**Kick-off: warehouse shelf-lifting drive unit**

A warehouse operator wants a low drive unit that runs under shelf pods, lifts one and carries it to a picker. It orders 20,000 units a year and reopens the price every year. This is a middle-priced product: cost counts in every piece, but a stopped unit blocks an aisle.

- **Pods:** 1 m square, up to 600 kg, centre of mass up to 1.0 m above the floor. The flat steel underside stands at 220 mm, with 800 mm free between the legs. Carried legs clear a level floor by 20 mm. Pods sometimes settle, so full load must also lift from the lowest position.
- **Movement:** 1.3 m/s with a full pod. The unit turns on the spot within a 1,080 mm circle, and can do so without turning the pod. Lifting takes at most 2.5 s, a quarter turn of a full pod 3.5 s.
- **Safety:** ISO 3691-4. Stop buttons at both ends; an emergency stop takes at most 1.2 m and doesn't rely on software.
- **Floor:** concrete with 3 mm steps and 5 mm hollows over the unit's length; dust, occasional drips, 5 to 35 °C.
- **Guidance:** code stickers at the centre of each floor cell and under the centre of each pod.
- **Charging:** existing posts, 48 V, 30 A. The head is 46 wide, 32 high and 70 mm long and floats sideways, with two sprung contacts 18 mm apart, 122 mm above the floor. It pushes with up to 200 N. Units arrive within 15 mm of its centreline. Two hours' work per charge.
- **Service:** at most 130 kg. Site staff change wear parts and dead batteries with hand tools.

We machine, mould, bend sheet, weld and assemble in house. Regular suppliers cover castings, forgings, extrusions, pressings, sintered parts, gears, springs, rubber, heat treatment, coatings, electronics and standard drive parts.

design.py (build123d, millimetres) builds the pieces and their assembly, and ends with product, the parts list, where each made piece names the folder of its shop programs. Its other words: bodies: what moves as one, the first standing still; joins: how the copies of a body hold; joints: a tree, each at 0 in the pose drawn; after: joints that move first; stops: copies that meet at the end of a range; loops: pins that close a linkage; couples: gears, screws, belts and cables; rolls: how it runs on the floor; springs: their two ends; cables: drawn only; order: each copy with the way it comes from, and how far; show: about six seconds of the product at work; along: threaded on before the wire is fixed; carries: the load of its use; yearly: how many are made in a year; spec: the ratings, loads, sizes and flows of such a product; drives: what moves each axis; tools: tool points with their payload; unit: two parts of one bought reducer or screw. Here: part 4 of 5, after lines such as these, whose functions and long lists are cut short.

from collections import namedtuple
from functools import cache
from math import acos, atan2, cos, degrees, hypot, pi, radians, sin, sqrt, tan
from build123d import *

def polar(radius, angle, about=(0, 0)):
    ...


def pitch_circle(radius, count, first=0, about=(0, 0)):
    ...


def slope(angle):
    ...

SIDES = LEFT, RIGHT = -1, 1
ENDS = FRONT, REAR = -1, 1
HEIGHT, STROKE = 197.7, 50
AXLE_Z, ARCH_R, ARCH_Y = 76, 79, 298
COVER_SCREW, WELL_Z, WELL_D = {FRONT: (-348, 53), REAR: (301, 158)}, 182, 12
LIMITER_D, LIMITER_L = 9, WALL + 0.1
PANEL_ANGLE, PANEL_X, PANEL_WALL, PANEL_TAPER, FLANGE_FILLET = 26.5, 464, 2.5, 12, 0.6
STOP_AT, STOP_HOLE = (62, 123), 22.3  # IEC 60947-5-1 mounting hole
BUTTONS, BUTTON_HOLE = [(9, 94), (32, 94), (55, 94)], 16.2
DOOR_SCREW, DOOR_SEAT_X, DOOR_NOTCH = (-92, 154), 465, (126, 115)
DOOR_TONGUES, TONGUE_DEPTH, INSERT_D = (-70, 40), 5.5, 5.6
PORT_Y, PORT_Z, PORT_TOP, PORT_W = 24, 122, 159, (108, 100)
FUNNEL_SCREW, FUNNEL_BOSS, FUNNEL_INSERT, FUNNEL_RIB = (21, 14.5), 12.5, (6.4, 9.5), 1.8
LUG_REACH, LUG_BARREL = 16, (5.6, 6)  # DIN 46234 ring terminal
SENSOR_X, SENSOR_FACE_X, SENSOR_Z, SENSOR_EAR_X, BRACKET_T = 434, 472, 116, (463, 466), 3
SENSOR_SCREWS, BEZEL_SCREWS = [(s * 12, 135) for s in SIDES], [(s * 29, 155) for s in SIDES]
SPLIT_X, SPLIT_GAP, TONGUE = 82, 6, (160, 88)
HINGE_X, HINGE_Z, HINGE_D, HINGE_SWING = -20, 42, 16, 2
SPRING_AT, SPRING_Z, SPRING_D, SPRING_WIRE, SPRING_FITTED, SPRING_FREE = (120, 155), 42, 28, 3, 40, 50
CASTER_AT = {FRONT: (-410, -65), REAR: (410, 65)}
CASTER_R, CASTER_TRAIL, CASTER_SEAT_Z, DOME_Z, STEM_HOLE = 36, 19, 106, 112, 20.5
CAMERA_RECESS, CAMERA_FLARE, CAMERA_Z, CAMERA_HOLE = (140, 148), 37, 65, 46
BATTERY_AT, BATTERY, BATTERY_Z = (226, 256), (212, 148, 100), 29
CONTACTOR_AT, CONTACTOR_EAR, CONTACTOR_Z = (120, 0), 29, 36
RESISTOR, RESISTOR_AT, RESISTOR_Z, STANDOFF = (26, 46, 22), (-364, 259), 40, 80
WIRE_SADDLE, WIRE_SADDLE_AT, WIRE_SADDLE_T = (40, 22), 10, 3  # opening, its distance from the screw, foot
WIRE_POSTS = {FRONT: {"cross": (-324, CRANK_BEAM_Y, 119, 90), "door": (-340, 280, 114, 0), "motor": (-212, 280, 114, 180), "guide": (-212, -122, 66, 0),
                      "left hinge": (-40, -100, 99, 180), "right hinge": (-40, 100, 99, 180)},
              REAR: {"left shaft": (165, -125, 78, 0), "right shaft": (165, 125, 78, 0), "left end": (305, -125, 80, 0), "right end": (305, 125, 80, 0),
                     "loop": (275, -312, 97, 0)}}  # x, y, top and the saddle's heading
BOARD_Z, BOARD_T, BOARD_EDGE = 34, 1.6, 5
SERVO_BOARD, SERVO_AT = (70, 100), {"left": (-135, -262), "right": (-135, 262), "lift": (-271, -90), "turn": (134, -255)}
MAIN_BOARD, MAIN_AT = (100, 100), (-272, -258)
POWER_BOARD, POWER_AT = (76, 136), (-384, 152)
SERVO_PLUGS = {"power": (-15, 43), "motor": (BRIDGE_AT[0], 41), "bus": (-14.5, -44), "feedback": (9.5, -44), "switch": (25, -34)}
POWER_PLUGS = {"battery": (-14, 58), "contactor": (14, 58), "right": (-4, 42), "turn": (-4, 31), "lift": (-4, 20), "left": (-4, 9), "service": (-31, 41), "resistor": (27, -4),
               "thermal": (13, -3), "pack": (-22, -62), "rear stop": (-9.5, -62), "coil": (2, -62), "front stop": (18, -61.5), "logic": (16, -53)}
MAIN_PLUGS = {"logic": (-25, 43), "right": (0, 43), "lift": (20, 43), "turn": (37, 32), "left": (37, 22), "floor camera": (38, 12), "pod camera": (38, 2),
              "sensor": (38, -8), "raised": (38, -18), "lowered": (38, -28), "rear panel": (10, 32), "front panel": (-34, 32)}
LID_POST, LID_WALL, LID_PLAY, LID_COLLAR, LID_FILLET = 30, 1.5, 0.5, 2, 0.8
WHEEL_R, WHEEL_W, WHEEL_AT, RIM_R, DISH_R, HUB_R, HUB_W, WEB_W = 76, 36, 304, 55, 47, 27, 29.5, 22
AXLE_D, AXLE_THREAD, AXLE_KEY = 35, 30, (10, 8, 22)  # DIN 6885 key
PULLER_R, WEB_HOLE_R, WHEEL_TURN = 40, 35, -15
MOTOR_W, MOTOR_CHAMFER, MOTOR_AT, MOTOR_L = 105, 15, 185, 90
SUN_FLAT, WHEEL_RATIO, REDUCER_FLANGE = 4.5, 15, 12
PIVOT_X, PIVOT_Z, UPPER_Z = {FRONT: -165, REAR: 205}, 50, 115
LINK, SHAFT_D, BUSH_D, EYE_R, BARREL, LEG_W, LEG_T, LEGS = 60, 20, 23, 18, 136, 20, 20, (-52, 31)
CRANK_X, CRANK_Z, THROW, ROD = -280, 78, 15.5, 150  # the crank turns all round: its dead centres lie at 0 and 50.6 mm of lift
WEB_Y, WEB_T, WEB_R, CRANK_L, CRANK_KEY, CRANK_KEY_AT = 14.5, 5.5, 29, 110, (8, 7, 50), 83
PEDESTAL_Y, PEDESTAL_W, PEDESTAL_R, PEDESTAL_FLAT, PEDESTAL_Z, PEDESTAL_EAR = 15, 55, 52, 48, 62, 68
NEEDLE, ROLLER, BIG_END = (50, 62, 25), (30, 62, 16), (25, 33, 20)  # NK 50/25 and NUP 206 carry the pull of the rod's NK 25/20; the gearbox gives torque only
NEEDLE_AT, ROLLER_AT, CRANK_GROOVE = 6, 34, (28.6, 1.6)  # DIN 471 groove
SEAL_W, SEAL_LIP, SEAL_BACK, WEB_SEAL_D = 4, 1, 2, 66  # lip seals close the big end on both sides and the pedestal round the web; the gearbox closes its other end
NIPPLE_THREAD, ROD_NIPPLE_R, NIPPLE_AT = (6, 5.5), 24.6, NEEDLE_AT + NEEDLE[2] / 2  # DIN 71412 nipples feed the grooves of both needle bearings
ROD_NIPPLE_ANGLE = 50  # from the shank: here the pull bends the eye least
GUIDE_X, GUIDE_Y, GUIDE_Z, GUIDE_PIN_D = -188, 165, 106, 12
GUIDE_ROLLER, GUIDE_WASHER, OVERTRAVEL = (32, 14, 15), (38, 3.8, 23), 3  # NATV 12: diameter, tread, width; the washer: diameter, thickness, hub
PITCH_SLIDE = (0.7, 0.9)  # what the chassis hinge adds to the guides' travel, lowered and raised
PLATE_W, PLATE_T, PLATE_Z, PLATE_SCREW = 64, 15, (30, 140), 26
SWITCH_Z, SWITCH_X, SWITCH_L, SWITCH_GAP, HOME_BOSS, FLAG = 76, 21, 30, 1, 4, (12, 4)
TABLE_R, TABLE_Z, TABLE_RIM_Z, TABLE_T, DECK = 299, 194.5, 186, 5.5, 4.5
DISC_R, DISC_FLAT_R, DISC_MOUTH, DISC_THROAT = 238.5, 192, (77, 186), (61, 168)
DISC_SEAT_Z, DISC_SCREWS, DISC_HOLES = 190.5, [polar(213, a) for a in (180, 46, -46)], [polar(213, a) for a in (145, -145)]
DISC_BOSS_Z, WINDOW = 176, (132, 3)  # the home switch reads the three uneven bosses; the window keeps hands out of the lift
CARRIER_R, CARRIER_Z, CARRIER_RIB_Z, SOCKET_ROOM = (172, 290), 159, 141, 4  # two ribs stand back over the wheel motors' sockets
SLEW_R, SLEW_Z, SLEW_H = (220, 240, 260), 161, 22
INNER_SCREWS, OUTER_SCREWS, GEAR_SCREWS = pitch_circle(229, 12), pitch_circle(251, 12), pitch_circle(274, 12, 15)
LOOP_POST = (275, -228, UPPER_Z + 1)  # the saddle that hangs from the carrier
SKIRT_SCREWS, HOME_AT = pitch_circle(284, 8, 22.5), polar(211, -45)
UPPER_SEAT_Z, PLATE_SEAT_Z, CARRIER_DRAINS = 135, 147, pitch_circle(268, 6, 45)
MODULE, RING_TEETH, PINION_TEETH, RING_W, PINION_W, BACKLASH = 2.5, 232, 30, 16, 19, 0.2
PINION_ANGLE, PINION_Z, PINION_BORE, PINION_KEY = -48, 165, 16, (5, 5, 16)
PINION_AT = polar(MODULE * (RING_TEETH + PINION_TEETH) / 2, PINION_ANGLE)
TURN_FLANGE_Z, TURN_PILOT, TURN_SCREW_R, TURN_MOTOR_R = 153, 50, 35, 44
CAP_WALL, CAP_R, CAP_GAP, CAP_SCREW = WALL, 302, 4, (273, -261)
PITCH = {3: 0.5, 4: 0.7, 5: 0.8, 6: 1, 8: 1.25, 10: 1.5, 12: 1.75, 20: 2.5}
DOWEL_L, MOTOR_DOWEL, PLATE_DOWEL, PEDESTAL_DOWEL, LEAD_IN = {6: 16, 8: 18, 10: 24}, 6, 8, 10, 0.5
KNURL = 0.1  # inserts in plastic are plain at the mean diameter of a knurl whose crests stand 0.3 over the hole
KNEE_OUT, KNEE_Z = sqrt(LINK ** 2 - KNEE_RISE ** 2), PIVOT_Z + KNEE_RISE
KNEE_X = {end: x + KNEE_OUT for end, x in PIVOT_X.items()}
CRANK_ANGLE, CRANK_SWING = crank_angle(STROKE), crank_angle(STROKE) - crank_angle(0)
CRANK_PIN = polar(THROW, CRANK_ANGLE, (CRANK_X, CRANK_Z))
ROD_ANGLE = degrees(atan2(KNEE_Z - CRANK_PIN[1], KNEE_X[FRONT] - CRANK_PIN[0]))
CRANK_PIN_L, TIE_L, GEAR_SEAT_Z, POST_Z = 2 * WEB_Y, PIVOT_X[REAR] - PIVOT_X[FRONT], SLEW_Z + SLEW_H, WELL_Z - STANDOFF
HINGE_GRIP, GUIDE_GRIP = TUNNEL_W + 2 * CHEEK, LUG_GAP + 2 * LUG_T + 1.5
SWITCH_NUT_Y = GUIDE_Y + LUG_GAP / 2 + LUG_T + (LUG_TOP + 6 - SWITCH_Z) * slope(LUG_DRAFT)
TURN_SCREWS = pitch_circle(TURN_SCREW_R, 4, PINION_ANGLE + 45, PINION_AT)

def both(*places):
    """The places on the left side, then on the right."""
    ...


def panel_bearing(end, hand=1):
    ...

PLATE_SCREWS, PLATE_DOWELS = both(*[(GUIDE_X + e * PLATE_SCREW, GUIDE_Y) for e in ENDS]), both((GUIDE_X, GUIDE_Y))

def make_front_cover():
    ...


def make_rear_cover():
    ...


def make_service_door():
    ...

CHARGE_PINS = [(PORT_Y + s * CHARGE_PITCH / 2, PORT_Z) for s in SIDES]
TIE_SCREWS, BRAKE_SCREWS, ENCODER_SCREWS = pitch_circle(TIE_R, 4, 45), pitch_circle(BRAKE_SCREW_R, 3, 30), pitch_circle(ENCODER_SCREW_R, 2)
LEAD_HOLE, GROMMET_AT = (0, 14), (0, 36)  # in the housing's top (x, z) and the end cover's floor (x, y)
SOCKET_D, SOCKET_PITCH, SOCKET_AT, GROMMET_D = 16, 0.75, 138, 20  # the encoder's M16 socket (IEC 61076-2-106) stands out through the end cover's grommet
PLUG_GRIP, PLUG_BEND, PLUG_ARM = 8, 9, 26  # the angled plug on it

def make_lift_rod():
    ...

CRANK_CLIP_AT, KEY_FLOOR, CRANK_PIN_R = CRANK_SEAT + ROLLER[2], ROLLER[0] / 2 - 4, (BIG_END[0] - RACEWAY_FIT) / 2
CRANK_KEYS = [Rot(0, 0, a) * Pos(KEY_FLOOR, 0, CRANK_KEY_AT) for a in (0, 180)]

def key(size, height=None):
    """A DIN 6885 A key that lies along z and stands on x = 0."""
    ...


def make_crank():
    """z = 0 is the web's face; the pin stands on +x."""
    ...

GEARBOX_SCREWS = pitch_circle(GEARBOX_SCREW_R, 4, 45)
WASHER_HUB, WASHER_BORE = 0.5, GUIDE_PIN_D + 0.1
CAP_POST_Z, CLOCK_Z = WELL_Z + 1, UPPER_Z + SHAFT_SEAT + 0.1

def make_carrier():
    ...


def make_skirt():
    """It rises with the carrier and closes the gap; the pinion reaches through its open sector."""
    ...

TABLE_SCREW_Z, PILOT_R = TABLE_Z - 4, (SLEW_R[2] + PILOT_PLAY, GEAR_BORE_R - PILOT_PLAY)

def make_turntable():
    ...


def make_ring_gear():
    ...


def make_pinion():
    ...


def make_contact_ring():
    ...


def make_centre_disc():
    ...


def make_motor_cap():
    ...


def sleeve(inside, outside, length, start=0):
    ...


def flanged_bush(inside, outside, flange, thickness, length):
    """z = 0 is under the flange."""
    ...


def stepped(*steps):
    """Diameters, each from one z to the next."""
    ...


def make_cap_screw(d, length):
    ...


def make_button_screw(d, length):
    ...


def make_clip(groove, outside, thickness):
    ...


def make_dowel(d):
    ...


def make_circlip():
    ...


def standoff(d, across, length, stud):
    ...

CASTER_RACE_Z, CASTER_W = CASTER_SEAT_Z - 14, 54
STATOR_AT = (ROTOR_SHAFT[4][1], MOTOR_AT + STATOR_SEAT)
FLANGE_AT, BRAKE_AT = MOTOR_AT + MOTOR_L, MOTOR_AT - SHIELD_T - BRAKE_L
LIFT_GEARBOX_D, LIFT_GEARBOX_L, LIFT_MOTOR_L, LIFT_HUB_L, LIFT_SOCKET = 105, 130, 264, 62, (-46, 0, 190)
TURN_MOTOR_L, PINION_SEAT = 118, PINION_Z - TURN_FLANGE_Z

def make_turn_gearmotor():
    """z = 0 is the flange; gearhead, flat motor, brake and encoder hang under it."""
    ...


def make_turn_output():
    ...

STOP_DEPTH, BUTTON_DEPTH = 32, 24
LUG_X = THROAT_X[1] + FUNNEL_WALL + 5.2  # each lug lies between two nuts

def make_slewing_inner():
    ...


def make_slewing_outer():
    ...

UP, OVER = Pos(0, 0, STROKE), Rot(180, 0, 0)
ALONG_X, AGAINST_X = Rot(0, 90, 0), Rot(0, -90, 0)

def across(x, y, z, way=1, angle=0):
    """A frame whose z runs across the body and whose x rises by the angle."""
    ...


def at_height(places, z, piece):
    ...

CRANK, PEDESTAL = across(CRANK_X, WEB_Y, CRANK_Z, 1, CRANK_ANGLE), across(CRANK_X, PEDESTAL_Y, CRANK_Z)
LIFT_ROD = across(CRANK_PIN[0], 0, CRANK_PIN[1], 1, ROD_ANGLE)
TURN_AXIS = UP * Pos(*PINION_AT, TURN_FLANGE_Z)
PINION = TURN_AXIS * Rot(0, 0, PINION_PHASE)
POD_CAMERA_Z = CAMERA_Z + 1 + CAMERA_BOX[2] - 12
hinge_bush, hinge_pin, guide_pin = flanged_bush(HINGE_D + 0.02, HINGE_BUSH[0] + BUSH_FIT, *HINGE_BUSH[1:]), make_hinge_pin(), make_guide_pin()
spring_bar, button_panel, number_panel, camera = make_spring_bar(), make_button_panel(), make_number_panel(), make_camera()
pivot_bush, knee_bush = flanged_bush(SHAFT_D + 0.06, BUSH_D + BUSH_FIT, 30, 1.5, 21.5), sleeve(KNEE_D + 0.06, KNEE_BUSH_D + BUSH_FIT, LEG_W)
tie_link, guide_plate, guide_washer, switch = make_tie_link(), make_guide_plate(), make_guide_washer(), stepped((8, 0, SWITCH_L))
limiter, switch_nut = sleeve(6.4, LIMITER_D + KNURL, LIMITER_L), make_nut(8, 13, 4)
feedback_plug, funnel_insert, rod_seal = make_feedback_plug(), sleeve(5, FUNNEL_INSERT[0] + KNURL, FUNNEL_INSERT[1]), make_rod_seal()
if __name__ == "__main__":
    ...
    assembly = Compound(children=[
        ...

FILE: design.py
        PEDESTAL * sleeve(ROLLER[0], 41, ROLLER[2], ROLLER_AT),  # Locating bearing inner-1
        PEDESTAL * sleeve(41.1, *ROLLER[1:], ROLLER_AT),  # Locating bearing outer-1
        PEDESTAL * sleeve(54, ROLLER[1] - 1, 1, ROLLER_AT + ROLLER[2]),  # Bearing washer-1
        CRANK * make_crank(),  # Crank-1
        CRANK * Pos(0, 0, CRANK_CLIP_AT) * make_circlip(),  # Crank circlip-1
        *[CRANK * place * key(CRANK_KEY) for place in CRANK_KEYS],  # Crank key
        CRANK * Pos(THROW, 0, -CRANK_PIN_L - 2) * sleeve(6.4, 40, 2),  # Crank washer-1
        CRANK * Pos(THROW, 0, -CRANK_PIN_L - 2) * OVER * make_button_screw(6, 12),  # Crank screw-1
        LIFT_ROD * make_lift_rod(),  # Lift rod-1
        LIFT_ROD * sleeve(BIG_END[0] + 0.04, *BIG_END[1:], -BIG_END[2] / 2),  # Rod bearing-1
        *[LIFT_ROD * Pos(0, 0, s * (BIG_END[2] + SEAL_W) / 2) * rod_seal for s in SIDES],  # Rod seal
        *[LIFT_ROD * Pos(ROD, 0, z) * knee_bush for z in (-LEG_W, 0)],  # Rod bush
        *[UP * across(GUIDE_X, s * GUIDE_Y + PLATE_T / 2, 0, -1) * guide_plate for s in SIDES],  # Guide plate
        *at_height(PLATE_DOWELS, PLATE_Z[1] - DOWEL_L[PLATE_DOWEL] / 2 + STROKE, make_dowel(PLATE_DOWEL)),  # Plate dowel
        *[across(*at, GUIDE_Z) * sleeve(GUIDE_PIN_D, GUIDE_WASHER[2], GUIDE_ROLLER[2], -GUIDE_ROLLER[2] / 2) for at in PLATE_DOWELS],  # Guide roller inner
        *[across(*at, GUIDE_Z) * sleeve(GUIDE_WASHER[2] + 0.1, *GUIDE_ROLLER[:2], -GUIDE_ROLLER[1] / 2) for at in PLATE_DOWELS],  # Guide roller outer
        *[across(x, y + s * (GUIDE_ROLLER[2] / 2 + WASHER_HUB + GUIDE_WASHER[1]), GUIDE_Z, -s) * guide_washer for x, y in PLATE_DOWELS for s in SIDES],  # Guide washer
        *[across(GUIDE_X, s * (GUIDE_Y + GUIDE_GRIP / 2), GUIDE_Z, s) * guide_pin for s in SIDES],  # Guide pin
        *[across(GUIDE_X, s * (GUIDE_Y - GUIDE_GRIP / 2), GUIDE_Z, -s, -90) * make_clip(9, 18.5, 1.1) for s in SIDES],  # Guide clip
        *at_height(PLATE_SCREWS, PLATE_SEAT_Z + STROKE, make_cap_screw(8, 20)),  # Plate screw
        *[across(GUIDE_X + e * SWITCH_X, -GUIDE_Y - PLATE_T / 2 - SWITCH_GAP, SWITCH_Z, -1) * switch for e in ENDS],  # Proximity switch
        UP * Pos(*HOME_AT, DISC_BOSS_Z - SWITCH_GAP) * OVER * switch,  # Proximity switch
        *[across(GUIDE_X + e * SWITCH_X, -SWITCH_NUT_Y, SWITCH_Z, -1) * switch_nut for e in ENDS],  # Switch nut
        UP * Pos(*HOME_AT, CARRIER_Z - DECK - HOME_BOSS) * OVER * switch_nut,  # Switch nut
        UP * make_carrier(),  # Carrier-1

        TURN_AXIS * Rot(0, 0, PINION_ANGLE) * make_turn_gearmotor(),  # Turn gearmotor-1
        PINION * make_turn_output(),  # Turn output-1
        *at_height(TURN_SCREWS, CARRIER_Z + STROKE, make_button_screw(5, 16)),  # Gearhead screw
        PINION * Pos(PINION_BORE / 2 - 3, 0, PINION_SEAT + PINION_W / 2) * key(PINION_KEY),  # Pinion key-1
        PINION * Pos(0, 0, PINION_SEAT) * make_pinion(),  # Pinion-1
        PINION * Pos(0, 0, PINION_SEAT + PINION_W) * sleeve(5.3, 20, 1.5),  # Pinion washer-1
        PINION * Pos(0, 0, PINION_SEAT + PINION_W + 1.5) * make_button_screw(5, 12),  # Pinion screw-1
        UP * Pos(0, 0, SLEW_Z) * make_slewing_inner(),  # Slewing ring inner-1
        UP * Pos(0, 0, SLEW_Z) * make_slewing_outer(),  # Slewing ring outer-1
        *at_height(INNER_SCREWS, SLEW_Z + SLEW_H - 9 + STROKE, make_cap_screw(6, 25)),  # Slewing screw
        UP * make_skirt(),  # Skirt-1
        *at_height(SKIRT_SCREWS, CARRIER_Z + 3 + STROKE, make_button_screw(4, 10)),  # Skirt screw
        UP * make_turntable(),  # Turntable-1
        UP * Pos(0, 0, GEAR_SEAT_Z - RING_W) * make_ring_gear(),  # Ring gear-1
        *at_height(GEAR_SCREWS, TABLE_SCREW_Z + STROKE, make_button_screw(6, 20)),  # Gear screw
        *at_height(OUTER_SCREWS, TABLE_SCREW_Z + STROKE, make_button_screw(6, 20)),  # Table screw
        UP * Pos(0, 0, TABLE_Z) * make_contact_ring(),  # Contact ring-1
        UP * make_centre_disc(),  # Centre disc-1
        *at_height(DISC_SCREWS, DISC_SEAT_Z + 1.5 + STROKE, make_button_screw(5, 10)),  # Disc screw
        UP * Pos(0, 0, DISC_THROAT[1] - 2) * stepped((WINDOW[0], -WINDOW[1], 0)),  # Camera window-1
        UP * make_motor_cap(),  # Motor cap-1
        UP * Pos(*CAP_SCREW, CAP_POST_Z + LIMITER_L) * make_button_screw(6, 12),  # Cap screw-1
        *at_height(both(COVER_SCREW[FRONT]) + both(COVER_SCREW[REAR]), POST_Z, standoff(6, 10, STANDOFF, 10)),  # Standoff
        make_front_cover(),  # Front cover-1
        make_rear_cover(),  # Rear cover-1
        *at_height(both(COVER_SCREW[FRONT]) + both(COVER_SCREW[REAR]), WELL_Z, limiter),  # Limiter
        UP * Pos(*CAP_SCREW, CAP_POST_Z) * limiter,  # Limiter
        *at_height(both(COVER_SCREW[FRONT]) + both(COVER_SCREW[REAR]), WELL_Z + LIMITER_L, make_button_screw(6, 12)),  # Cover screw
        Rot(0, 0, panel_bearing(FRONT, -1)) * make_service_door(),  # Service door-1
        Rot(0, 0, panel_bearing(FRONT, -1)) * Pos(DOOR_SEAT_X + 3.5, *DOOR_SCREW) * ALONG_X * make_button_screw(4, 8),  # Door screw-1
        Rot(0, 0, panel_bearing(FRONT, -1)) * Pos(DOOR_SEAT_X - 3.1, *DOOR_SCREW) * AGAINST_X * flanged_bush(4, INSERT_D + KNURL, 8, 1, 4),  # Door insert-1
        *[Rot(0, 0, panel_bearing(end, -1)) * number_panel for end in ENDS],  # Number panel
    ])


# ---------------------------------------------------------------- The product

def made(material, finish, *names, **words):
    return {name: {"folder": name.lower().replace(" ", "_"), "material": material, "finish": finish, **words} for name in names}


def standard(designation, *names):
    return {name: {"bought": designation} for name in names}


def unit(designation, finish, grams, *threads, material="steel"):
    return {"bought": designation, "finish": finish, "material": material, "grams": grams, **({"threads": list(threads)} if threads else {})}


def thread(d, z0, z1, at=(0, 0), male=False, pitch=None):
    return {"male": male, "d": d, "pitch": pitch or PITCH[d], "from": [*at, z0], "to": [*at, z1]}


def copies(name, last, first=1):
    return [f"{name}-{k}" for k in range(first, last + 1)]


def share(name, count, k):
    """The k-th set of so many copies."""
    return copies(name, k * count, (k - 1) * count + 1)


def each(k, *names):
    return [f"{name}-{k}" for name in names]


def put(names, way=(0, 0, 1), travel=None):
    return {"put": [names] if isinstance(names, str) else names, "from": list(way), "travel": travel or (260 if way[2] > 0 else 60)}


def group(name, first, *steps):
    return {"group": name, "steps": [{"put": [first]}, *steps]}


def hinge(name, on, moves, at, axis=(0, 1, 0), **words):
    return {"name": name, "type": "hinge", "on": on, "moves": moves, "at": list(at), "axis": list(axis), **words}


BELOW, AHEAD, BEHIND, LEFTWARD, RIGHTWARD, UPRIGHT = (0, 0, -1), (1, 0, 0), (-1, 0, 0), (0, -1, 0), (0, 1, 0), (0, 0, 1)
WHEELS, HALVES = [(1, LEFT, "left"), (2, RIGHT, "right")], [(1, FRONT, "front"), (2, REAR, "rear")]
ARM_NAMES = ["front lower arm", "front upper arm", "rear lower arm", "rear upper arm"]


def wheel_drive_steps(k, s, side):
    outboard, inboard = (0, s, 0), (0, -s, 0)
    rotor = group(f"{side} rotor", f"Rotor shaft-{k}", put(f"Rotor-{k}", outboard, 80), put(each(k, "Drive bearing inner", "Drive bearing outer"), outboard),
                  put(each(k, "Tail bearing inner", "Tail bearing outer"), inboard))
    # The rotor is slid into the empty housing and turned until its flat finds the sun gear; the stator's seat then guides it over the magnets.
    drive = group(f"{side} drive", f"Motor housing-{k}", put(each(k, "Reducer", "Sun gear", "Wheel shaft"), outboard), put(share("Reducer screw", 4, k), outboard),
                  put(f"@{side} rotor", inboard, 100), put(f"Stator-{k}", inboard, 100), put(f"Motor socket-{k}"), put(f"@{side} shield", inboard), put(each(k, "Brake", "Brake hub"), inboard),
                  put(share("Brake screw", 3, k), inboard), put(each(k, "Encoder", "Encoder hub"), inboard), put(share("Encoder screw", 2, k), inboard),
                  put(f"@{side} end cover", inboard), put(share("Tie screw", 4, k), inboard), put(f"Wheel key-{k}", (-s * cos(radians(WHEEL_TURN)), 0, sin(radians(WHEEL_TURN))), 20))
    return [rotor, group(f"{side} shield", f"End shield-{k}", put(f"Wave washer-{k}", outboard)), group(f"{side} end cover", f"End cover-{k}", put(f"Grommet-{k}", inboard)),
            drive, put(f"@{side} drive"), put(share("Motor screw", 4, k)), put(f"Feedback plug-{k}", inboard, 20), group(f"{side} wheel", f"Wheel-{k}", put(f"Tyre-{k}", outboard)),
            put(f"@{side} wheel", outboard), put(f"Wheel nut-{k}", outboard)]


def panel_steps(k, end, half):
    outside, inside = (*polar(1, panel_bearing(end)), 0), (*polar(-1, panel_bearing(end)), 0)
    return [group(f"{half} panel", f"Button panel-{k}", put([f"Stop button-{k}", *share("Lit button", 3, k)], outside), put([f"Stop nut-{k}", *share("Button nut", 3, k)], inside)),
            put(f"@{half} panel"), put(share("Panel screw", 2, k))]


def arm_group(k, shaft):
    first, second = (LEFTWARD, RIGHTWARD) if k % 2 else (RIGHTWARD, LEFTWARD)
    return group(ARM_NAMES[k - 1], f"Lift arm-{k}", put(each(2 * k - 1, "Pivot bush", "Knee bush"), first), put(each(2 * k, "Pivot bush", "Knee bush"), second), put(shaft, LEFTWARD, 190))


def guide_steps(k, s, side):
    plate = group(f"{side} guide", f"Guide plate-{k}", put(f"Plate dowel-{k}"), put(each(k, "Guide roller inner", "Guide roller outer"), (0, s, 0)),
                  put(f"Guide washer-{2 * k - 1}", LEFTWARD), put(f"Guide washer-{2 * k}", RIGHTWARD))
    return [plate, put(f"@{side} guide"), put(f"Guide pin-{k}", (0, s, 0))]


MOTOR = "frameless brushless motor 48 V 500 W, 1.6 N m at 3000 rpm, 90 x 30"
REDUCER = "planetary reducer 15:1, 70 N m, sealed, output shaft for 4 kN"
BRAKE = "spring-applied brake 2 N m, 48 V 11 W, with centring collar"
ENCODER = "hollow-shaft encoder, 4096 counts with commutation, 5 V, open-collector outputs, with a keyed 12-pole M16 socket, rated 60 V, that also takes the brake's wires"
LIFT_MOTOR = "brushless servo gear motor 48 V 500 W, 220:1, 300 N m, 450 N m peak, hollow shaft 30 with two keyways, with brake and commutating encoder with open-collector outputs"
TURN_MOTOR = "flat brushless servo gear motor 48 V 200 W, 20:1, 12 N m, with brake and commutating encoder with open-collector outputs"
SLEWING_RING = "sealed four-point slewing ring bearing 440 x 520 x 22"
TRACK_ROLLER = "sealed track roller bearing NATV 12 PP, 12 x 32 x 15"
ROLLER_BEARING = "locating cylindrical roller bearing NUP 206, 30 x 62 x 16"
CASTER = "twin-wheel swivel castor 72 mm, polyurethane, 300 kg, M20 stem"
ORANGE, BLACK = "#f07818 plastic", "black plastic"


# ---------------------------------------------------------------- Harness

MAIN_LEAD, MOTOR_LEAD, CHARGE_LEAD, SIGNAL_LEAD, THIN_LEAD, LINK_LEAD, BEND = 8, 6, 5, 4, 3, 2, 4  # diameters; bend radius in diameters
BATTERY_SOCKETS, BATTERY_SOCKET_Z, CONTACTOR_TERMINALS = {"pack": 222, "load": 240, "plus": 262, "minus": 278}, 110, {"contacts": 4, "coil": -12}
SENSOR_SOCKET, CAMERA_LEAD_Y, TERMINAL_H, RESISTOR_LEAD = (450, -22, 150), -20, 11, (RESISTOR_AT[0] + 7, RESISTOR_AT[1] - RESISTOR[1] / 2, RESISTOR_Z + 17)
THERMAL_LEAD = (RESISTOR_AT[0] - 9, *RESISTOR_LEAD[1:])
LANE, LOWER, UPPER, HANGING = 7.5, 9.5, 18, -21.5  # a saddle holds five lanes of leads; the heights of its rows over its foot


def end_at(body, point, way, straight):
    """A terminal, and the first corner of the lead that leaves it."""
    return body, Vector(point), Vector(point) + Vector(way) * straight


def plug(at, place, straight, height=2):
    return end_at("rear" if at[0] > SPLIT_X else "front", (at[0] + place[0], at[1] + place[1], BOARD_Z + height), UPRIGHT, straight)


def power(name, straight):
    return plug(POWER_AT, POWER_PLUGS[name], straight)


def terminals(name, straight):
    return plug(POWER_AT, POWER_PLUGS[name], straight, TERMINAL_H)


def main(name, straight):
    return plug(MAIN_AT, MAIN_PLUGS[name], straight)


def servo(axis, name, straight):
    return plug(SERVO_AT[axis], SERVO_PLUGS[name], straight)


def battery(name, straight):
    return end_at("rear", (BATTERY_SOCKETS[name], BATTERY_AT[1] - BATTERY[1] / 2, BATTERY_SOCKET_Z), LEFTWARD, straight)


def contactor(name, straight):
    return end_at("front", (CONTACTOR_AT[0], CONTACTOR_TERMINALS[name], CONTACTOR_Z + 54), UPRIGHT, straight)


def charge_pin(k, straight):
    return end_at("front", (LUG_X + LUG_BARREL[0] / 2, CHARGE_PINS[k][0], PORT_Z + LUG_REACH), UPRIGHT, straight)


def wheel_motor(side, straight):
    return end_at("front", (-11, side * (MOTOR_AT + LEAD_HOLE[1]), AXLE_Z + MOTOR_W / 2 + 4.5), BEHIND, straight)


def wheel_encoder(side, straight):
    return end_at("front", (-PLUG_ARM, side * (SOCKET_AT - PLUG_BEND), AXLE_Z + GROMMET_AT[1]), BEHIND, straight)


def lift_motor(offset, straight):
    return end_at("front", (CRANK_X + LIFT_SOCKET[0], PEDESTAL_Y + PEDESTAL_W + LIFT_SOCKET[2] + offset, CRANK_Z), BEHIND, straight)


def lift_switch(end, straight):
    return end_at("front", (GUIDE_X + end * SWITCH_X, -GUIDE_Y - PLATE_T / 2 - SWITCH_GAP - SWITCH_L, SWITCH_Z), LEFTWARD, straight)


def turn_motor(lane):
    y = LOOP_POST[1] - lane * LANE
    return end_at("carrier", (PINION_AT[0] + sqrt(TURN_MOTOR_R ** 2 - (y - PINION_AT[1]) ** 2), y, LOOP_POST[2] + STROKE + HANGING), AHEAD, 8)


def button(end, at, straight):
    back = Vector(PANEL_X - (STOP_DEPTH if at == STOP_AT else BUTTON_DEPTH), *at)
    return end_at("front" if end == FRONT else "rear", back.rotate(Axis.Z, panel_bearing(end)), (*polar(-1, panel_bearing(end)), 0), straight)


def lead(d, start, *way):
    """A cable from terminal to terminal, rounded at each corner."""
    *corners, end = way
    points = [*start[1:], *map(Vector, corners), end[2], end[1]]
    headings = [(b - a).normalized() for a, b in zip(points, points[1:])]
    through = [(start[0], points[0], headings[0])]
    for corner, before, after in zip(points[1:], headings, headings[1:]):
        body = end[0] if corner.X > SPLIT_X else start[0]
        run = BEND * d * slope(before.get_angle(after) / 2)
        through += [(body, corner - before * run, before), (body, corner + after * run, after)] if run > d else [(body, corner, (before + after).normalized())]
    through.append((end[0], points[-1], headings[-1]))
    return {"d": d, "finish": "black rubber", "through": [[body, list(at), list(heading)] for body, at, heading in through]}


def wire_way(name, beyond=0):
    """A place on the line through a wire saddle, level with its foot."""
    x, y, top, heading = {**WIRE_POSTS[FRONT], **WIRE_POSTS[REAR]}[name]
    return Vector(*polar(beyond, heading % 180, polar(WIRE_SADDLE_AT, heading, (x, y))), top)


def trunk(name, lane, row):
    """A lead's corners along a bundle; lanes count to the left of its way."""
    points = [Vector(at) for at in TRUNKS[name]]
    ways = [Vector(b.X - a.X, b.Y - a.Y).normalized() for a, b in zip(points, points[1:])]
    return [at + Vector(UPRIGHT).cross(a + b) * (lane * LANE / (1 + a.dot(b))) + Vector(0, 0, row) for at, a, b in zip(points, ways[:1] + ways, ways + ways[-1:])]


def looped(d, lane, fixed, lifted):
    """A lead to the carrier. A saddle holds it on either side of a free half circle, which follows the lift."""
    low = wire_way("loop") + Vector(0, lane * LANE, LOWER)
    high = Vector(low.X, LOOP_POST[1] - lane * LANE, LOOP_POST[2] + STROKE + HANGING)
    radius, centre = (high.Y - low.Y) / 2, (low.X, (high.Y + low.Y) / 2)
    cable = lead(d, *fixed, end_at("rear", low, BEHIND, 90))
    cable["through"] += [[body, [*polar(radius, a, centre), z], [*polar(1, a + 90), 0]] for body, a, z in (("rear", -60, low.Z), ("carrier", 60, high.Z))]
    cable["through"] += lead(d, end_at("carrier", high, BEHIND, 10), *lifted)["through"]
    return cable


TRUNKS = {"right": [(-378, 140, 136), (-378, 215, 136), wire_way("door", -28), wire_way("motor", 42), wire_way("right hinge", -26), wire_way("right hinge", 130), wire_way("right shaft", -22), wire_way("right shaft", 8)],
          "cross": [wire_way("cross", 100), wire_way("cross", -24)],
          "left": [(-245, -175, 66), wire_way("guide", -37), wire_way("guide", 62), wire_way("left hinge", -20), wire_way("left hinge", 130), wire_way("left shaft", -22), wire_way("left shaft", 28)]}

# Rails
#   48 V: the pack gives 40 A, and 80 A for 10 s, behind its 70 A fuse and its BMS; the main lead (2 x 6 mm2) is bolted to M5 terminals of the power board.
#     The charge pins reach the pack's charge switch by two leads of 6 mm2 and are dead until the BMS closes it. The pack lead brings the BMS's CAN and its enable loop,
#     which the main switch behind the service door closes in its first position. In the middle all is off; in the third the pack stays off, and a transistor
#     lets a workshop supply in (service socket, 15 A, blocking diode), which raises the lift off a dead pack.
#   48 V motor rail: behind the contactor, which closes once a PTC has charged the servos' capacitors. Fuses of 30 A (each wheel), 20 A (lift) and 10 A (turntable),
#     XT60 plugs and leads of 2.5 mm2. From 57.4 V a chopper burns what a full pack can't take in the braking resistor, by a 20 A fuse and the resistor lead.
#     The resistor's thermal switch lies, by the thermal lead, in the feed of both stop channels and the contactor; the main board also sees whenever the chopper conducts.
#   12 V, 3 A: the power board's 5 A converter; feeds the main board, cameras, obstacle sensor, proximity switches, stop relays, contactor coil and, by the bus leads, the servos' logic.
#   48 V safe rail, 3 A: behind both stop relays; by the logic and bus leads it feeds the servos' gate drivers and brake outputs.
#   5 V and 3.3 V: made on the main board (buttons, radio) and on each servo board (encoder).
# Axes: left wheel, right wheel, lift and turntable have a servo board each.
#   Motor (10.4 A rated, wheels 28 A peak; turntable 4.2 A): the board's bridge, by its motor lead. Brake (48 V, 0.23 A) and commutating encoder (5 V): its brake output and counter, by its feedback lead.
#   The turntable's home switch: the switch input of its servo board. The three leads to the carrier lie in loops that follow the lift; nothing electric turns with the table.
# Sensors: both cameras and the obstacle sensor on the main board's CAN plugs; the raised and lowered switches and the six lit buttons on its inputs.
# CAN: 250 kbit/s from crystals, a star of short open branches with one 60 ohm termination at its hub. Leads of different pin-outs have different plugs.
# Stop: each stop button breaks two channels, each of which holds a force-guided relay. Either relay cuts the safe rail: the bridges go dead and the brakes fall in.
#   The first channel also drops the contactor.
CABLES = [
    lead(MAIN_LEAD, terminals("battery", 78), *trunk("right", 2, LOWER)[2:], battery("load", 42)),
    lead(MAIN_LEAD, terminals("contactor", 78), *trunk("right", -1, LOWER)[2:6], (120, 76, 134), contactor("contacts", 48)),
    lead(THIN_LEAD, power("coil", 95), *trunk("right", -2, UPPER)[:6], (96, 72, 134), contactor("coil", 40)),
    lead(SIGNAL_LEAD, power("pack", 95), *trunk("right", 2, UPPER), battery("pack", 36)),
    lead(CHARGE_LEAD, charge_pin(1, 24), (-388, 90, 158), *trunk("right", 1, UPPER), battery("plus", 52)),
    lead(CHARGE_LEAD, charge_pin(0, 30), (-378, 70, 164), *trunk("right", 0, UPPER), battery("minus", 60)),
    lead(CHARGE_LEAD, power("resistor", 42), end_at("front", RESISTOR_LEAD, LEFTWARD, 12)),
    lead(THIN_LEAD, power("thermal", 36), (-380, 208, 60), end_at("front", THERMAL_LEAD, LEFTWARD, 8)),
    lead(SIGNAL_LEAD, power("logic", 92), *trunk("cross", -1, LOWER), (-325, -150, 85), main("logic", 45)),
    lead(MOTOR_LEAD, power("left", 92), *trunk("cross", 0, LOWER), (-320, -130, 100), (-255, -200, 100), servo("left", "power", 60)),
    lead(SIGNAL_LEAD, main("left", 28), (-200, -265, 84), servo("left", "bus", 52)),
    lead(MOTOR_LEAD, servo("left", "motor", 85), wheel_motor(LEFT, 80)),
    lead(SIGNAL_LEAD, servo("left", "feedback", 50), (-95, -250, 88), wheel_encoder(LEFT, 60)),
    lead(MOTOR_LEAD, power("right", 87), trunk("right", 0, LOWER)[2], wire_way("motor", 12) + Vector(0, 0, LOWER), servo("right", "power", 55)),
    lead(SIGNAL_LEAD, main("right", 85), *trunk("cross", 2, UPPER)[::-1], (-345, 205, 128), *trunk("right", -2, LOWER)[2:4], servo("right", "bus", 55)),
    lead(MOTOR_LEAD, servo("right", "motor", 70), (-90, 215, 128), wheel_motor(RIGHT, 52)),
    lead(SIGNAL_LEAD, servo("right", "feedback", 50), (-75, 170, 100), wheel_encoder(RIGHT, 24)),
    lead(MOTOR_LEAD, power("lift", 92), *trunk("cross", 1, LOWER), servo("lift", "power", 42)),
    lead(SIGNAL_LEAD, main("lift", 50), servo("lift", "bus", 50)),
    lead(MOTOR_LEAD, servo("lift", "motor", 46), *trunk("cross", 2, LOWER)[::-1], (-335, 160, 122), (-356, 200, 90), lift_motor(-16, 30)),
    lead(SIGNAL_LEAD, servo("lift", "feedback", 58), (-312, -85, 124), *trunk("cross", 1, UPPER)[::-1], (-335, 185, 120), (-366, 250, 102), lift_motor(0, 25)),
    lead(MOTOR_LEAD, power("turn", 101), *trunk("cross", 0, UPPER), (-324, -122, 118), *trunk("left", 0, UPPER)[1:], (205, -186, 96), servo("turn", "power", 60)),
    lead(SIGNAL_LEAD, main("turn", 40), *trunk("left", -2, LOWER), (200, -178, 80), (105, -195, 80), servo("turn", "bus", 50)),
    looped(MOTOR_LEAD, 0, [servo("turn", "motor", 70), (160, -298, 112)], [turn_motor(0)]),
    looped(SIGNAL_LEAD, 1, [servo("turn", "feedback", 50)], [turn_motor(1)]),
    looped(THIN_LEAD, -1, [servo("turn", "switch", 44)], [(245, -190, 162), end_at("carrier", (*HOME_AT, DISC_BOSS_Z - SWITCH_GAP - SWITCH_L + STROKE), BELOW, 20)]),
    lead(SIGNAL_LEAD, main("floor camera", 36), *trunk("left", 0, LOWER)[:3], (-110, -101, 76), (-88, -56, 56), end_at("front", (-6, CAMERA_LEAD_Y, CAMERA_Z + 16), BEHIND, 64)),
    lead(SIGNAL_LEAD, main("pod camera", 50), *trunk("left", -1, LOWER)[:3], (-100, -107, 77), (-80, -64, 60), (-80, -20, 90), end_at("front", (-4, CAMERA_LEAD_Y, POD_CAMERA_Z - 14), BELOW, 20)),
    lead(SIGNAL_LEAD, main("sensor", 58), *trunk("left", 1, LOWER), wire_way("left end", 12) + Vector(0, LANE, LOWER), end_at("rear", SENSOR_SOCKET, LEFTWARD, 55)),
    lead(THIN_LEAD, main("raised", 22), (-215, -262, 70), lift_switch(FRONT, 32)),
    lead(THIN_LEAD, main("lowered", 22), (-185, -270, 72), lift_switch(REAR, 38)),
    lead(THIN_LEAD, power("front stop", 80), *trunk("cross", -2, LOWER), (-335, -200, 123), button(FRONT, STOP_AT, 30)),
    lead(SIGNAL_LEAD, main("front panel", 35), (-335, -180, 90), button(FRONT, BUTTONS[0], 35)),
    lead(THIN_LEAD, power("rear stop", 100), *trunk("right", -1, UPPER), wire_way("right end", 18) + Vector(0, -LANE, UPPER), (340, 170, 121), button(REAR, STOP_AT, 14)),
    lead(SIGNAL_LEAD, main("rear panel", 48), *trunk("left", 2, LOWER), wire_way("left end", 20) + Vector(0, 2 * LANE, LOWER), (340, 120, 90), button(REAR, BUTTONS[0], 48)),
    *[lead(LINK_LEAD, button(end, a, 14), button(end, b, 14)) for end in ENDS for a, b in zip(BUTTONS, BUTTONS[1:])],
]

product = {
    "name": "Shelf-lifting drive unit",
    "yearly": 20000,
    "pieces": {
        **made("aluminium A356", "aluminium", "Front base", "Rear base"),  # heat treated to T6 before they are machined
        **made("aluminium A380", "aluminium", "Carrier", "End shield", "End cover"),
        **made("aluminium A380", "black paint", "Turntable", "Camera housing"),
        **made("aluminium 6063-T6", "aluminium", "Motor housing"),
        **made("PC-ABS", ORANGE, "Front cover", "Rear cover", "Motor cap", "Service door"),
        **made("PC-ABS", BLACK, "Button panel", "Number panel", "Sensor bezel", "Skirt"),
        **made("PC-ABS", "#3a3a3c plastic", "Centre disc"),
        **made("PC-ABS V0", BLACK, "Charge funnel", "Board lid"),
        **made("PC", "#d8dadc plastic", "Light guide"),
        **made("rubber NBR", "black rubber", "Contact ring"),
        **made("TPU", "#20242c plastic", "Tyre"),  # polyurethane, 92 Shore A
        **made("cast iron", "black paint", "Wheel", "Ballast"),
        **made("ductile iron", "dark grey paint", "Pedestal"),
        **made("steel C45", "blackened steel", "Lift arm", "Lift rod", "Guide plate"),
        **made("steel C45", "steel", "Rotor shaft", "Lower shaft", "Upper shaft"),
        **made("structural steel S355", "zinc steel", "Spring bar", "Tie link"),
        **made("alloy steel 42CrMo4", "steel", "Knee shaft"),
        **made("ductile iron", "steel", "Ring gear"),
        **made("case-hardening steel 16MnCr5", "steel", "Crank", "Pinion", "Hinge pin", "Guide pin"),
        **made("cold-heading steel C10C", "zinc steel", "Spring seat"),
        **made("spring steel", "blackened steel", "Spring"),
        **made("sintered bronze", "bronze", "Guide washer"),
        **made("copper", "silver", "Charge pin"),
        **made("galvanised steel DX51D", "zinc steel", "Sensor bracket"),
        **made("FR4", "green plastic", "Servo board", "Main board", "Power board"),
        "Stator": unit(MOTOR, "copper", 950),
        "Rotor": unit(MOTOR, "steel", 450),
        "Reducer": unit(REDUCER, "blackened steel", 1900),
        "Sun gear": unit(REDUCER, "steel", 50),
        "Wheel shaft": unit(REDUCER, "blackened steel", 800, thread(AXLE_THREAD, WHEEL_AT + HUB_W - 3, WHEEL_AT + HUB_W + 8, male=True, pitch=1.5)),
        "Wheel nut": unit("ring nut DIN 981 KM 6, M30x1.5", "zinc steel", 43, thread(AXLE_THREAD, 0, 7, pitch=1.5)),
        "Brake": unit(BRAKE, "zinc steel", 420, *[thread(3, BRAKE_AT, BRAKE_AT + 7, at) for at in ENCODER_SCREWS]),
        "Brake hub": unit(BRAKE, "steel", 45),
        "Encoder": unit(ENCODER, BLACK, 22, thread(SOCKET_D, SOCKET_AT + PLUG_GRIP + 1, SOCKET_AT, GROMMET_AT, male=True, pitch=SOCKET_PITCH), material="PBT"),
        "Encoder hub": unit(ENCODER, "aluminium", 3, material="aluminium"),
        "Motor socket": unit("keyed right-angle motor socket, 3 poles, 30 A, M10x1", BLACK, 8, thread(10, 0, -7, male=True, pitch=1), material="PA6"),
        "Wave washer": unit("wave spring washer for a 28 mm bearing seat, 50 N at 1 mm", "blackened steel", 0.7),
        "Grommet": unit("grommet 16 x 20", "black rubber", 1, material="rubber"),
        "Feedback plug": unit("angled M16 plug, 12 poles, 60 V, moulded on its lead", BLACK, 12, thread(SOCKET_D, PLUG_GRIP, 0, pitch=SOCKET_PITCH), material="PA6"),
        "Lift gearmotor": unit(LIFT_MOTOR, "black paint", 8400, *[thread(8, 0, 18, at) for at in GEARBOX_SCREWS]),
        "Lift output": unit(LIFT_MOTOR, "steel", 500),
        "Turn gearmotor": unit(TURN_MOTOR, "black paint", 2500, *[thread(5, 0, -13, at) for at in pitch_circle(TURN_SCREW_R, 4, 45)]),
        "Turn output": unit(TURN_MOTOR, "steel", 220, thread(5, PINION_SEAT + PINION_W - 0.5, PINION_SEAT + PINION_W - 13.5)),
        "Slewing ring inner": unit(SLEWING_RING, "steel", 4200),
        "Slewing ring outer": unit(SLEWING_RING, "steel", 4700, *[thread(6, SLEW_H, 2, at) for at in OUTER_SCREWS]),
        "Crank bearing outer": unit("needle roller bearing NK 50/25, 50 x 62 x 25, greased", "steel", 160),
        "Rod bearing": unit("needle roller bearing NK 25/20, 25 x 33 x 20, greased", "steel", 42),
        "Rod seal": unit("steel-cased lip seal G 25 x 33 x 4, NBR", "black rubber", 2.5, material="rubber NBR"),  # both lips point away from the web, so the outer one lets spent grease out; solid rings
        "Crank seal": unit("steel-cased lip seal 58 x 66 x 4, NBR", "black rubber", 5.5, material="rubber NBR"),
        "Grease nipple": unit("grease nipple DIN 71412 A, M6 taper", "zinc steel", 2.5, thread(NIPPLE_THREAD[0], 0, -NIPPLE_THREAD[1], male=True)),
        "Guide roller inner": unit(TRACK_ROLLER, "steel", 28),
        "Guide roller outer": unit(TRACK_ROLLER, "steel", 41),
        "Locating bearing inner": unit(ROLLER_BEARING, "steel", 65),
        "Locating bearing outer": unit(ROLLER_BEARING, "steel", 155),
        "Bearing spacer": unit("support washer DIN 988, 50 x 62 x 3", "steel", 24),
        "Bearing washer": unit("wave spring washer for a 62 mm bearing, 250 N at 1 mm", "blackened steel", 3),
        "Crank circlip": unit("circlip DIN 471, 30 x 1.5", "blackened steel", 3.3, material="spring steel"),
        "Caster stem": unit(CASTER, "zinc steel", 520, thread(20, CASTER_SEAT_Z, DOME_Z + 29, male=True)),
        "Caster fork": unit(CASTER, "zinc steel", 420),
        "Caster wheel": unit(CASTER, "dark grey plastic", 560, material="polyurethane"),
        "Battery": unit("lithium-ion battery pack 48 V 20 Ah, 40 A, 80 A for 10 s, in a metal case with feet and keyed sockets, with protection (BMS on CAN; its load switch blocks both ways while the enable loop is open), 70 A fuse, charge switch and thermistors",
                        "dark grey paint", 7000, material="aluminium"),
        "Braking resistor": unit("braking resistor in an aluminium case, 1.8 ohm, 1.5 kJ a pulse, with a thermal switch that opens at 100 C", "aluminium", 75, material="aluminium"),
        "Gap pad": unit("self-adhesive thermal gap pad 42 x 22 x 2, 3 W/mK", "#8fa3b8 plastic", 6, material="silicone"),
        "Contactor": unit("sealed DC contactor 48 V 100 A, coil 12 V 3 W", BLACK, 190, material="PA6"),
        "Camera": unit("code-reading camera with LED ring, CAN, 12 V 3 W", BLACK, 70, material="aluminium"),
        "Camera window": unit("toughened glass disc 132 x 3", "clear", 103, material="glass"),
        "Emitter window": unit("clear cover glass 34 x 13 x 1.1, anti-reflection coated for infrared", "clear", 1.2, material="glass"),
        "Charge lug": unit("ring terminal DIN 46234, M6, 6 mm2", "silver", 1.5, material="copper"),
        "Obstacle sensor": unit("time-of-flight obstacle sensor with status lights, CAN, 12 V 5 W", BLACK, 140,
                                *[{"male": False, "d": 4, "pitch": PITCH[4], "from": [SENSOR_X, *at], "to": [SENSOR_X + 10, *at]} for at in SENSOR_SCREWS], material="aluminium"),
        "Stop button": unit("emergency stop switch 22 mm, two break contacts, 24 V 3 A", "#d8283a plastic", 35, thread(22, 0, -14, male=True, pitch=1), material="PA6"),
        "Stop nut": unit("panel nut M22x1", BLACK, 2, thread(22, 0, 5, pitch=1), material="PA6"),
        "Lit button": unit("illuminated push button switch 16 mm, white, 5 V", "white plastic", 10, thread(16, 0, -12, male=True, pitch=1), material="PC"),
        "Button nut": unit("panel nut M16x1", "zinc steel", 2, thread(16, 0, 3, pitch=1)),
        "Proximity switch": unit("inductive proximity sensor M8x1 x 30, flush, 2 mm on all metals, 12 V, NPN", "stainless steel", 12, thread(8, 0, SWITCH_L, male=True, pitch=1)),
        "Switch nut": unit("thin lock nut ISO 8675 M8x1", "stainless steel", 3, thread(8, 0, 4, pitch=1)),
        "Standoff": unit("hexagon standoff M6 x 80, male and female", "zinc steel", 53, thread(6, 0, -10, male=True), thread(6, STANDOFF, STANDOFF - 14)),
        "Lid post": unit("hexagon standoff M3 x 30, male and female", "zinc steel", 6, thread(3, 0, -8, male=True), thread(3, LID_POST, LID_POST - 12)),
        "Funnel insert": unit("knurled heat-set threaded insert M5 x 9.5", "brass", 1.3, thread(5, 0, FUNNEL_INSERT[1]), material="brass"),
        "Door insert": unit("flanged, knurled press-in threaded insert M4", "brass", 0.6, thread(4, 1, -3), material="brass"),
        "Limiter": unit("knurled compression limiter sleeve for M6, 3.6 long", "zinc steel", 1),
        "Wire saddle": unit("screw-on latching wire saddle 40 x 22", "white plastic", 4, material="PA6"),
        "Hinge bush": unit("flanged sintered bush ISO 2795, 16 x 22 x 9", "bronze", 16, material="bronze"),
        "Pivot bush": unit("flanged dry bush ISO 3547, 20 x 23 x 21.5", "bronze", 20, material="bronze"),
        **{name: unit("dry bush ISO 3547, 28 x 32 x 20", "bronze", 29, material="bronze") for name in ("Knee bush", "Rod bush")},
        "Wheel key": unit("parallel key DIN 6885 A 10 x 8 x 22", "steel", 12),
        "Crank key": unit("parallel key DIN 6885 A 8 x 7 x 50", "steel", 21),
        "Pinion key": unit("parallel key DIN 6885 A 5 x 5 x 16", "steel", 3),
        "Crank washer": unit("wide washer 6.4 x 40 x 2", "zinc steel", 19),
        "Pinion washer": unit("wide washer 5.3 x 20 x 1.5", "blackened steel", 3),
        **standard("BEARING 6002", "Drive bearing inner", "Drive bearing outer"),
        **standard("BEARING 6001", "Tail bearing inner", "Tail bearing outer"),
        **standard("ISO4762 M3x8", "Encoder screw"),
        **standard("ISO4762 M4x16", "Brake screw"),
        **standard("ISO4762 M5x16", "Funnel screw"),
        **standard("ISO4762 M5x20", "Tie screw"),
        **standard("ISO4762 M6x16", "Battery screw"),
        **standard("ISO4762 M6x25", "Reducer screw", "Slewing screw"),
        **standard("ISO4762 M8x20", "Ballast screw", "Plate screw"),
        **standard("ISO4762 M8x25", "Motor screw", "Carrier screw"),

        **standard("ISO4762 M8x30", "Saddle screw"),
        **standard("ISO4762 M8x60", "Gearbox screw"),
        **standard("ISO4762 M12x60", "Pedestal bolt"),
        **standard("ISO7380 M3x8", "Board screw", "Lid screw"),
        **standard("ISO7380 M4x10", "Camera screw", "Sensor screw", "Skirt screw", "Harness screw"),
        **standard("ISO7380 M4x8", "Door screw"),
        **standard("ISO7380 M5x10", "Disc screw"),
        **standard("ISO7380 M5x12", "Housing screw", "Contactor screw", "Resistor screw", "Panel screw", "Bracket screw", "Pinion screw"),
        **standard("ISO7380 M5x16", "Gearhead screw"),
        **standard("ISO7380 M6x12", "Crank screw", "Cap screw", "Cover screw"),
        **standard("ISO7380 M6x20", "Gear screw", "Table screw"),
        **standard("ISO7380 M8x20", "Bar screw", "Preload screw"),
        **standard("TAPPING 3.5x13", "Bezel screw"),
        **standard("ISO4032 M6", "Charge nut"),
        **standard("ISO4035 M8", "Preload nut"),
        **standard("ISO7040 M20", "Caster nut"),
        **standard("ISO2338 6x16", "Motor dowel", "Battery pin"),
        **standard("ISO2338 8x18", "Plate dowel"),
        **standard("ISO2338 10x24", "Pedestal dowel"),
        **standard("DIN6799 9", "Guide clip"),
        **standard("DIN6799 12", "Hinge clip", "Knee clip"),
    },
    "bodies": {
        "front": ["Front base-1"],
        "rear": [*each(1, "Rear base", "Ballast", "Battery", "Battery pin", "Sensor bracket", "Obstacle sensor", "Sensor bezel", "Light guide", "Emitter window", "Rear cover"),
                 *each(4, "Servo board", "Gap pad", "Board lid"), *share("Lid post", 2, 4), *share("Lid screw", 2, 4),
                 *each(2, "Caster stem", "Caster nut", "Button panel", "Stop button", "Stop nut", "Number panel", "Lower shaft"), *copies("Hinge bush", 4), *copies("Battery screw", 3),
                 *share("Board screw", 2, 8), *share("Lit button", 3, 2), *share("Button nut", 3, 2), *copies("Wire saddle", 11, 7), *copies("Harness screw", 11, 7),
                 *[c for name in ("Ballast screw", "Sensor screw", "Bezel screw", "Bracket screw") for c in copies(name, 2)],
                 *[c for name in ("Panel screw", "Standoff", "Limiter", "Cover screw", "Saddle screw") for c in share(name, 2, 2)]],
        **{f"{side} wheel": each(k, "Wheel", "Tyre", "Wheel shaft", "Wheel key", "Wheel nut") for k, _, side in WHEELS},
        **{f"{side} rotor": each(k, "Rotor shaft", "Rotor", "Sun gear", "Brake hub", "Encoder hub", "Drive bearing inner", "Tail bearing inner") for k, _, side in WHEELS},
        **{f"{half} caster fork": [f"Caster fork-{k}"] for k, _, half in HALVES},
        **{f"{half} caster wheel": [f"Caster wheel-{k}"] for k, _, half in HALVES},
        **{name: [f"Lift arm-{k}", *share("Pivot bush", 2, k), *share("Knee bush", 2, k)] for k, name in enumerate(ARM_NAMES, 1)},
        "ties": [*copies("Tie link", 2), *copies("Knee shaft", 2), *copies("Knee clip", 4)],
        "crank": [*each(1, "Crank", "Crank circlip", "Crank washer", "Crank screw", "Locating bearing inner", "Lift output"), *copies("Crank key", 2)],
        "rod": ["Lift rod-1", "Rod bearing-1", "Grease nipple-2", *copies("Rod seal", 2), *copies("Rod bush", 2)],
        "guide": [*copies("Guide roller outer", 2), *copies("Guide washer", 4)],
        "carrier": [*each(1, "Carrier", "Turn gearmotor", "Slewing ring inner", "Skirt", "Motor cap", "Cap screw"), *each(3, "Proximity switch", "Switch nut"), "Limiter-5", *copies("Upper shaft", 2),
                    *each(12, "Wire saddle", "Harness screw"), *copies("Plate dowel", 2),
                    *copies("Guide plate", 2), *copies("Carrier screw", 4), *copies("Plate screw", 4), *copies("Gearhead screw", 4), *copies("Slewing screw", 12), *copies("Skirt screw", 8)],
        "pinion": each(1, "Pinion", "Turn output", "Pinion key", "Pinion washer", "Pinion screw"),
        "turntable": [*each(1, "Turntable", "Slewing ring outer", "Ring gear", "Contact ring", "Centre disc", "Camera window"), *copies("Gear screw", 12), *copies("Table screw", 12), *copies("Disc screw", 3)],
    },
    "joins": [
        *[[c, "Rear base-1", "press"] for c in copies("Hinge bush", 4)],
        *[[c, "Front base-1", "press"] for c in copies("Motor dowel", 4) + copies("Pedestal dowel", 2)],
        *[[*each(k, a, b), how] for k in (1, 2) for a, b, how in (
            ("Stator", "Motor housing", "glue"), ("Grommet", "End cover", "snap"), ("Tyre", "Wheel", "overmould"),
            ("Rotor", "Rotor shaft", "press"), ("Brake hub", "Rotor shaft", "press"), ("Encoder hub", "Rotor shaft", "glue"), ("Drive bearing inner", "Rotor shaft", "press"),
            ("Tail bearing inner", "Rotor shaft", "press"))],
        *[[c, f"Lift arm-{k}", "press"] for k in (1, 2, 3, 4) for c in share("Pivot bush", 2, k) + share("Knee bush", 2, k)],
        *[[c, "Lift rod-1", "press"] for c in ["Rod bearing-1", *copies("Rod seal", 2), *copies("Rod bush", 2)]],
        *[[*each(k, "Plate dowel", "Guide plate"), "press"] for k in (1, 2)],
        *[[*each(1, ring, seat), "press"] for ring, seat in (("Crank bearing outer", "Pedestal"), ("Crank seal", "Pedestal"), ("Locating bearing outer", "Pedestal"), ("Locating bearing inner", "Crank"))],
        *[[c, f"{cover}-1", "press"] for c, cover in zip(copies("Limiter", 5), ["Front cover"] * 2 + ["Rear cover"] * 2 + ["Motor cap"])],
        *[[c, "Charge funnel-1", "press"] for c in copies("Funnel insert", 4)],
        ["Door insert-1", "Front cover-1", "press"], ["Battery pin-1", "Rear base-1", "press"], ["Crank circlip-1", "Crank-1", "snap"],
        *[[c, f"{base}-1", "glue"] for c, base in zip(copies("Gap pad", 4), ["Front base"] * 3 + ["Rear base"])],
        *[[*each(k, a, b), "glue"] for k, a, b in ((1, "Wheel nut", "Wheel shaft"), (2, "Wheel nut", "Wheel shaft"), (1, "Crank screw", "Crank"), (1, "Pinion screw", "Turn output"))],
        ["Contact ring-1", "Turntable-1", "glue"],  # a wear part on adhesive film; it peels off to reach the table's screws
        ["Light guide-1", "Sensor bezel-1", "glue"], ["Emitter window-1", "Sensor bezel-1", "glue"], ["Camera window-1", "Centre disc-1", "glue"],
        ["Number panel-1", "Service door-1", "glue"], ["Number panel-2", "Rear cover-1", "glue"],
    ],
    "joints": [
        *[hinge(f"{side} {part}", "front", f"{side} {part}", (0, s * y, AXLE_Z)) for _, s, side in WHEELS for part, y in (("wheel", WHEEL_AT + WHEEL_W / 2), ("rotor", STATOR_AT[1]))],
        hinge("chassis hinge", "front", "rear", (HINGE_X, 0, HINGE_Z), range=[-HINGE_SWING, HINGE_SWING], after={"lift crank": 0}),
        *[hinge(f"{half} caster swivel", half, f"{half} caster fork", (*CASTER_AT[end], CASTER_RACE_Z), UPRIGHT) for _, end, half in HALVES],
        *[hinge(f"{half} caster wheel", f"{half} caster fork", f"{half} caster wheel", (*polar(CASTER_TRAIL, 180, CASTER_AT[end]), CASTER_R)) for _, end, half in HALVES],
        hinge("carrier pitch", "front", "guide", (GUIDE_X, 0, GUIDE_Z)),
        {"name": "lift", "type": "slide", "on": "guide", "moves": "carrier", "at": [0, 0, TABLE_Z + STROKE], "axis": list(UPRIGHT), "range": [-STROKE - PITCH_SLIDE[0], PITCH_SLIDE[1]], "after": {"chassis hinge": 0}},
        hinge("turntable", "carrier", "turntable", (0, 0, SLEW_Z + SLEW_H / 2 + STROKE), UPRIGHT),
        hinge("pinion", "carrier", "pinion", (*PINION_AT, TURN_FLANGE_Z + STROKE), UPRIGHT),
        *[hinge(f"{half} lift pivot", half, f"{half} lower arm", (PIVOT_X[end], 0, PIVOT_Z)) for _, end, half in HALVES],
        *[hinge(f"{half} upper pivot", "carrier", f"{half} upper arm", (PIVOT_X[end], 0, UPPER_Z + STROKE)) for _, end, half in HALVES],
        hinge("front knee", "front lower arm", "ties", (KNEE_X[FRONT], 0, KNEE_Z)),
        hinge("lift crank", "front", "crank", (CRANK_X, PEDESTAL_Y + ROLLER_AT, CRANK_Z), after={"chassis hinge": 0}),
        hinge("crank pin", "crank", "rod", (CRANK_PIN[0], 0, CRANK_PIN[1])),
    ],
    "loops": [{"between": [body, "ties"], "at": [KNEE_X[end], 0, KNEE_Z], "axis": list(RIGHTWARD)}
              for body, end in (("front upper arm", FRONT), ("rod", FRONT), ("rear lower arm", REAR), ("rear upper arm", REAR))],
    "stops": [{"joint": "chassis hinge", "at": s * HINGE_SWING, "between": ["Rear base-1", "Front base-1"]} for s in SIDES],
    "couples": [*[{"follows": f"{side} rotor", "drive": f"{side} wheel", "ratio": WHEEL_RATIO, "between": each(k, "Sun gear", "Wheel shaft"), "unit": True} for k, _, side in WHEELS],
                {"follows": "pinion", "drive": "turntable", "ratio": -RING_TEETH / PINION_TEETH, "between": ["Pinion-1", "Ring gear-1"]}],
    "springs": [{"copy": f"Spring-{k}", "from": ["rear", [*at, SPRING_Z]], "to": ["front", [*at, SPRING_Z + SPRING_FITTED]]} for k, at in enumerate(both(SPRING_AT), 1)],
    "rolls": {"along": list(AHEAD), "wheels": [*[[f"{side} wheel", f"Tyre-{k}"] for k, _, side in WHEELS], *[[f"{half} caster wheel", f"Caster wheel-{k}"] for k, _, half in HALVES]]},
    # Lift: 1.6 N m x 220 x 0.85 at the crank, whose 169 degrees give the stroke in 2.1 s; 600 kg ask 170 N m, or 190 with the friction of bushes and rollers.
    # Turntable: 12 N m x 232 / 30 x 0.95; a quarter turn of a 600 kg pod (100 kg m2) takes 3 s.
    "drives": [*[{"joint": f"{side} wheel", "by": each(k, "Stator", "Rotor"), "rated": 22, "peak": 60, "speed": 1130, "brake": True} for k, _, side in WHEELS],
               {"joint": "lift crank", "by": ["Lift gearmotor-1", "Lift output-1"], "rated": 300, "peak": 450, "speed": 82, "brake": True},
               {"joint": "turntable", "by": ["Turn gearmotor-1", "Turn output-1"], "rated": 88, "peak": 150, "speed": 90, "brake": True}],
    "tools": [{"on": "Contact ring-1", "at": [0, 0, HEIGHT + STROKE], "payload_kg": 600}],
    "carries": [{"on": ["Contact ring-1"], "newtons": 5890}],
    "cables": CABLES,
    "order": [
        {"put": ["Front base-1"]},
        group("rear half", "Rear base-1", put(share("Hinge bush", 2, 1), LEFTWARD, 15), put(share("Hinge bush", 2, 2), RIGHTWARD, 15)),
        put("@rear half", AHEAD, 220), put("Hinge pin-1", LEFTWARD), put("Hinge pin-2", RIGHTWARD), put(copies("Hinge clip", 2)),
        put("Ballast-1", BELOW, 80), put(copies("Ballast screw", 2)),
        *[put(each(k, "Caster stem", "Caster fork", "Caster wheel"), BELOW, 140) for k in (1, 2)], put(copies("Caster nut", 2)),
        put(copies("Spring", 2)), put(copies("Spring seat", 2)), put(copies("Spring bar", 2)), put(copies("Bar screw", 4)), put(copies("Preload nut", 2)), put(copies("Preload screw", 2)),
        put(copies("Motor dowel", 4) + copies("Pedestal dowel", 2)),
        *[step for wheel in WHEELS for step in wheel_drive_steps(*wheel)],
        put("Camera-1"), put(share("Camera screw", 2, 1)),
        group("pod camera", "Camera housing-1", put("Camera-2", BELOW, 90), put(share("Camera screw", 2, 2), BELOW, 90)), put("@pod camera"), put(copies("Housing screw", 2)),
        put(copies("Gap pad", 4)), put([*copies("Servo board", 4), "Main board-1", "Power board-1", "Contactor-1", "Braking resistor-1"]),
        put(copies("Board screw", 16) + copies("Lid post", 8) + copies("Contactor screw", 2) + copies("Resistor screw", 2)),
        put("Battery pin-1"), put("Battery-1"), put(copies("Battery screw", 3)),
        *[step for half in HALVES for step in panel_steps(*half)],
        group("charge port", "Charge funnel-1", put(copies("Funnel insert", 4), AHEAD), put(copies("Charge pin", 2), BEHIND, 90), put(share("Charge nut", 2, 1), AHEAD), put(copies("Charge lug", 2), AHEAD),
              put(share("Charge nut", 2, 2), AHEAD)),
        put("@charge port"), put(copies("Funnel screw", 4), AHEAD, 25),
        group("sensor", "Sensor bezel-1", put(["Light guide-1", "Emitter window-1"], BEHIND), put("Obstacle sensor-1", BEHIND), put(copies("Bezel screw", 2), BEHIND),
              put("Sensor bracket-1", BEHIND), put(copies("Sensor screw", 2), BEHIND)),
        put("@sensor"), put(copies("Bracket screw", 2)),
        arm_group(1, "Lower shaft-1"), arm_group(3, "Lower shaft-2"), put("@front lower arm"), put("@rear lower arm"), put(copies("Saddle screw", 4)),
        group("rod", "Lift rod-1", put(["Rod bearing-1", "Rod bush-1"], LEFTWARD), put("Rod seal-1", LEFTWARD), put(["Rod seal-2", "Rod bush-2"], RIGHTWARD),
              put("Grease nipple-2", (cos(radians(ROD_ANGLE + ROD_NIPPLE_ANGLE)), 0, sin(radians(ROD_ANGLE + ROD_NIPPLE_ANGLE))), 20)),
        group("lift drive", "Pedestal-1", put("Crank bearing outer-1", RIGHTWARD), put("Bearing spacer-1", RIGHTWARD),
              put("Crank seal-1", LEFTWARD), put("Grease nipple-1"), put("Crank-1", LEFTWARD, 120),
              put(each(1, "Locating bearing inner", "Locating bearing outer"), RIGHTWARD, 90), put("Crank circlip-1", RIGHTWARD, 70), put("Bearing washer-1", RIGHTWARD, 70),
              *[put(f"Crank key-{k}", (-s * cos(radians(CRANK_ANGLE)), 0, -s * sin(radians(CRANK_ANGLE))), 20) for k, s in enumerate(SIDES, 1)],
              put(each(1, "Lift gearmotor", "Lift output"), RIGHTWARD, 70), put(copies("Gearbox screw", 4), LEFTWARD, 80),
              put("@rod", LEFTWARD), put("Crank washer-1", LEFTWARD), put("Crank screw-1", LEFTWARD)),
        put("@lift drive"), put(copies("Pedestal bolt", 2)),
        arm_group(2, "Upper shaft-1"), arm_group(4, "Upper shaft-2"), put("@front upper arm"), put("@rear upper arm"),
        put(copies("Knee shaft", 2), LEFTWARD, 440), *[{"put": [f"Tie link-{k}"], "path": [[0, 16 * s, 0], [0, 0, 25], [0, 30 * s, 0], [0, 0, 120]]} for k, s, _ in WHEELS],
        put(copies("Knee clip", 4), travel=25),
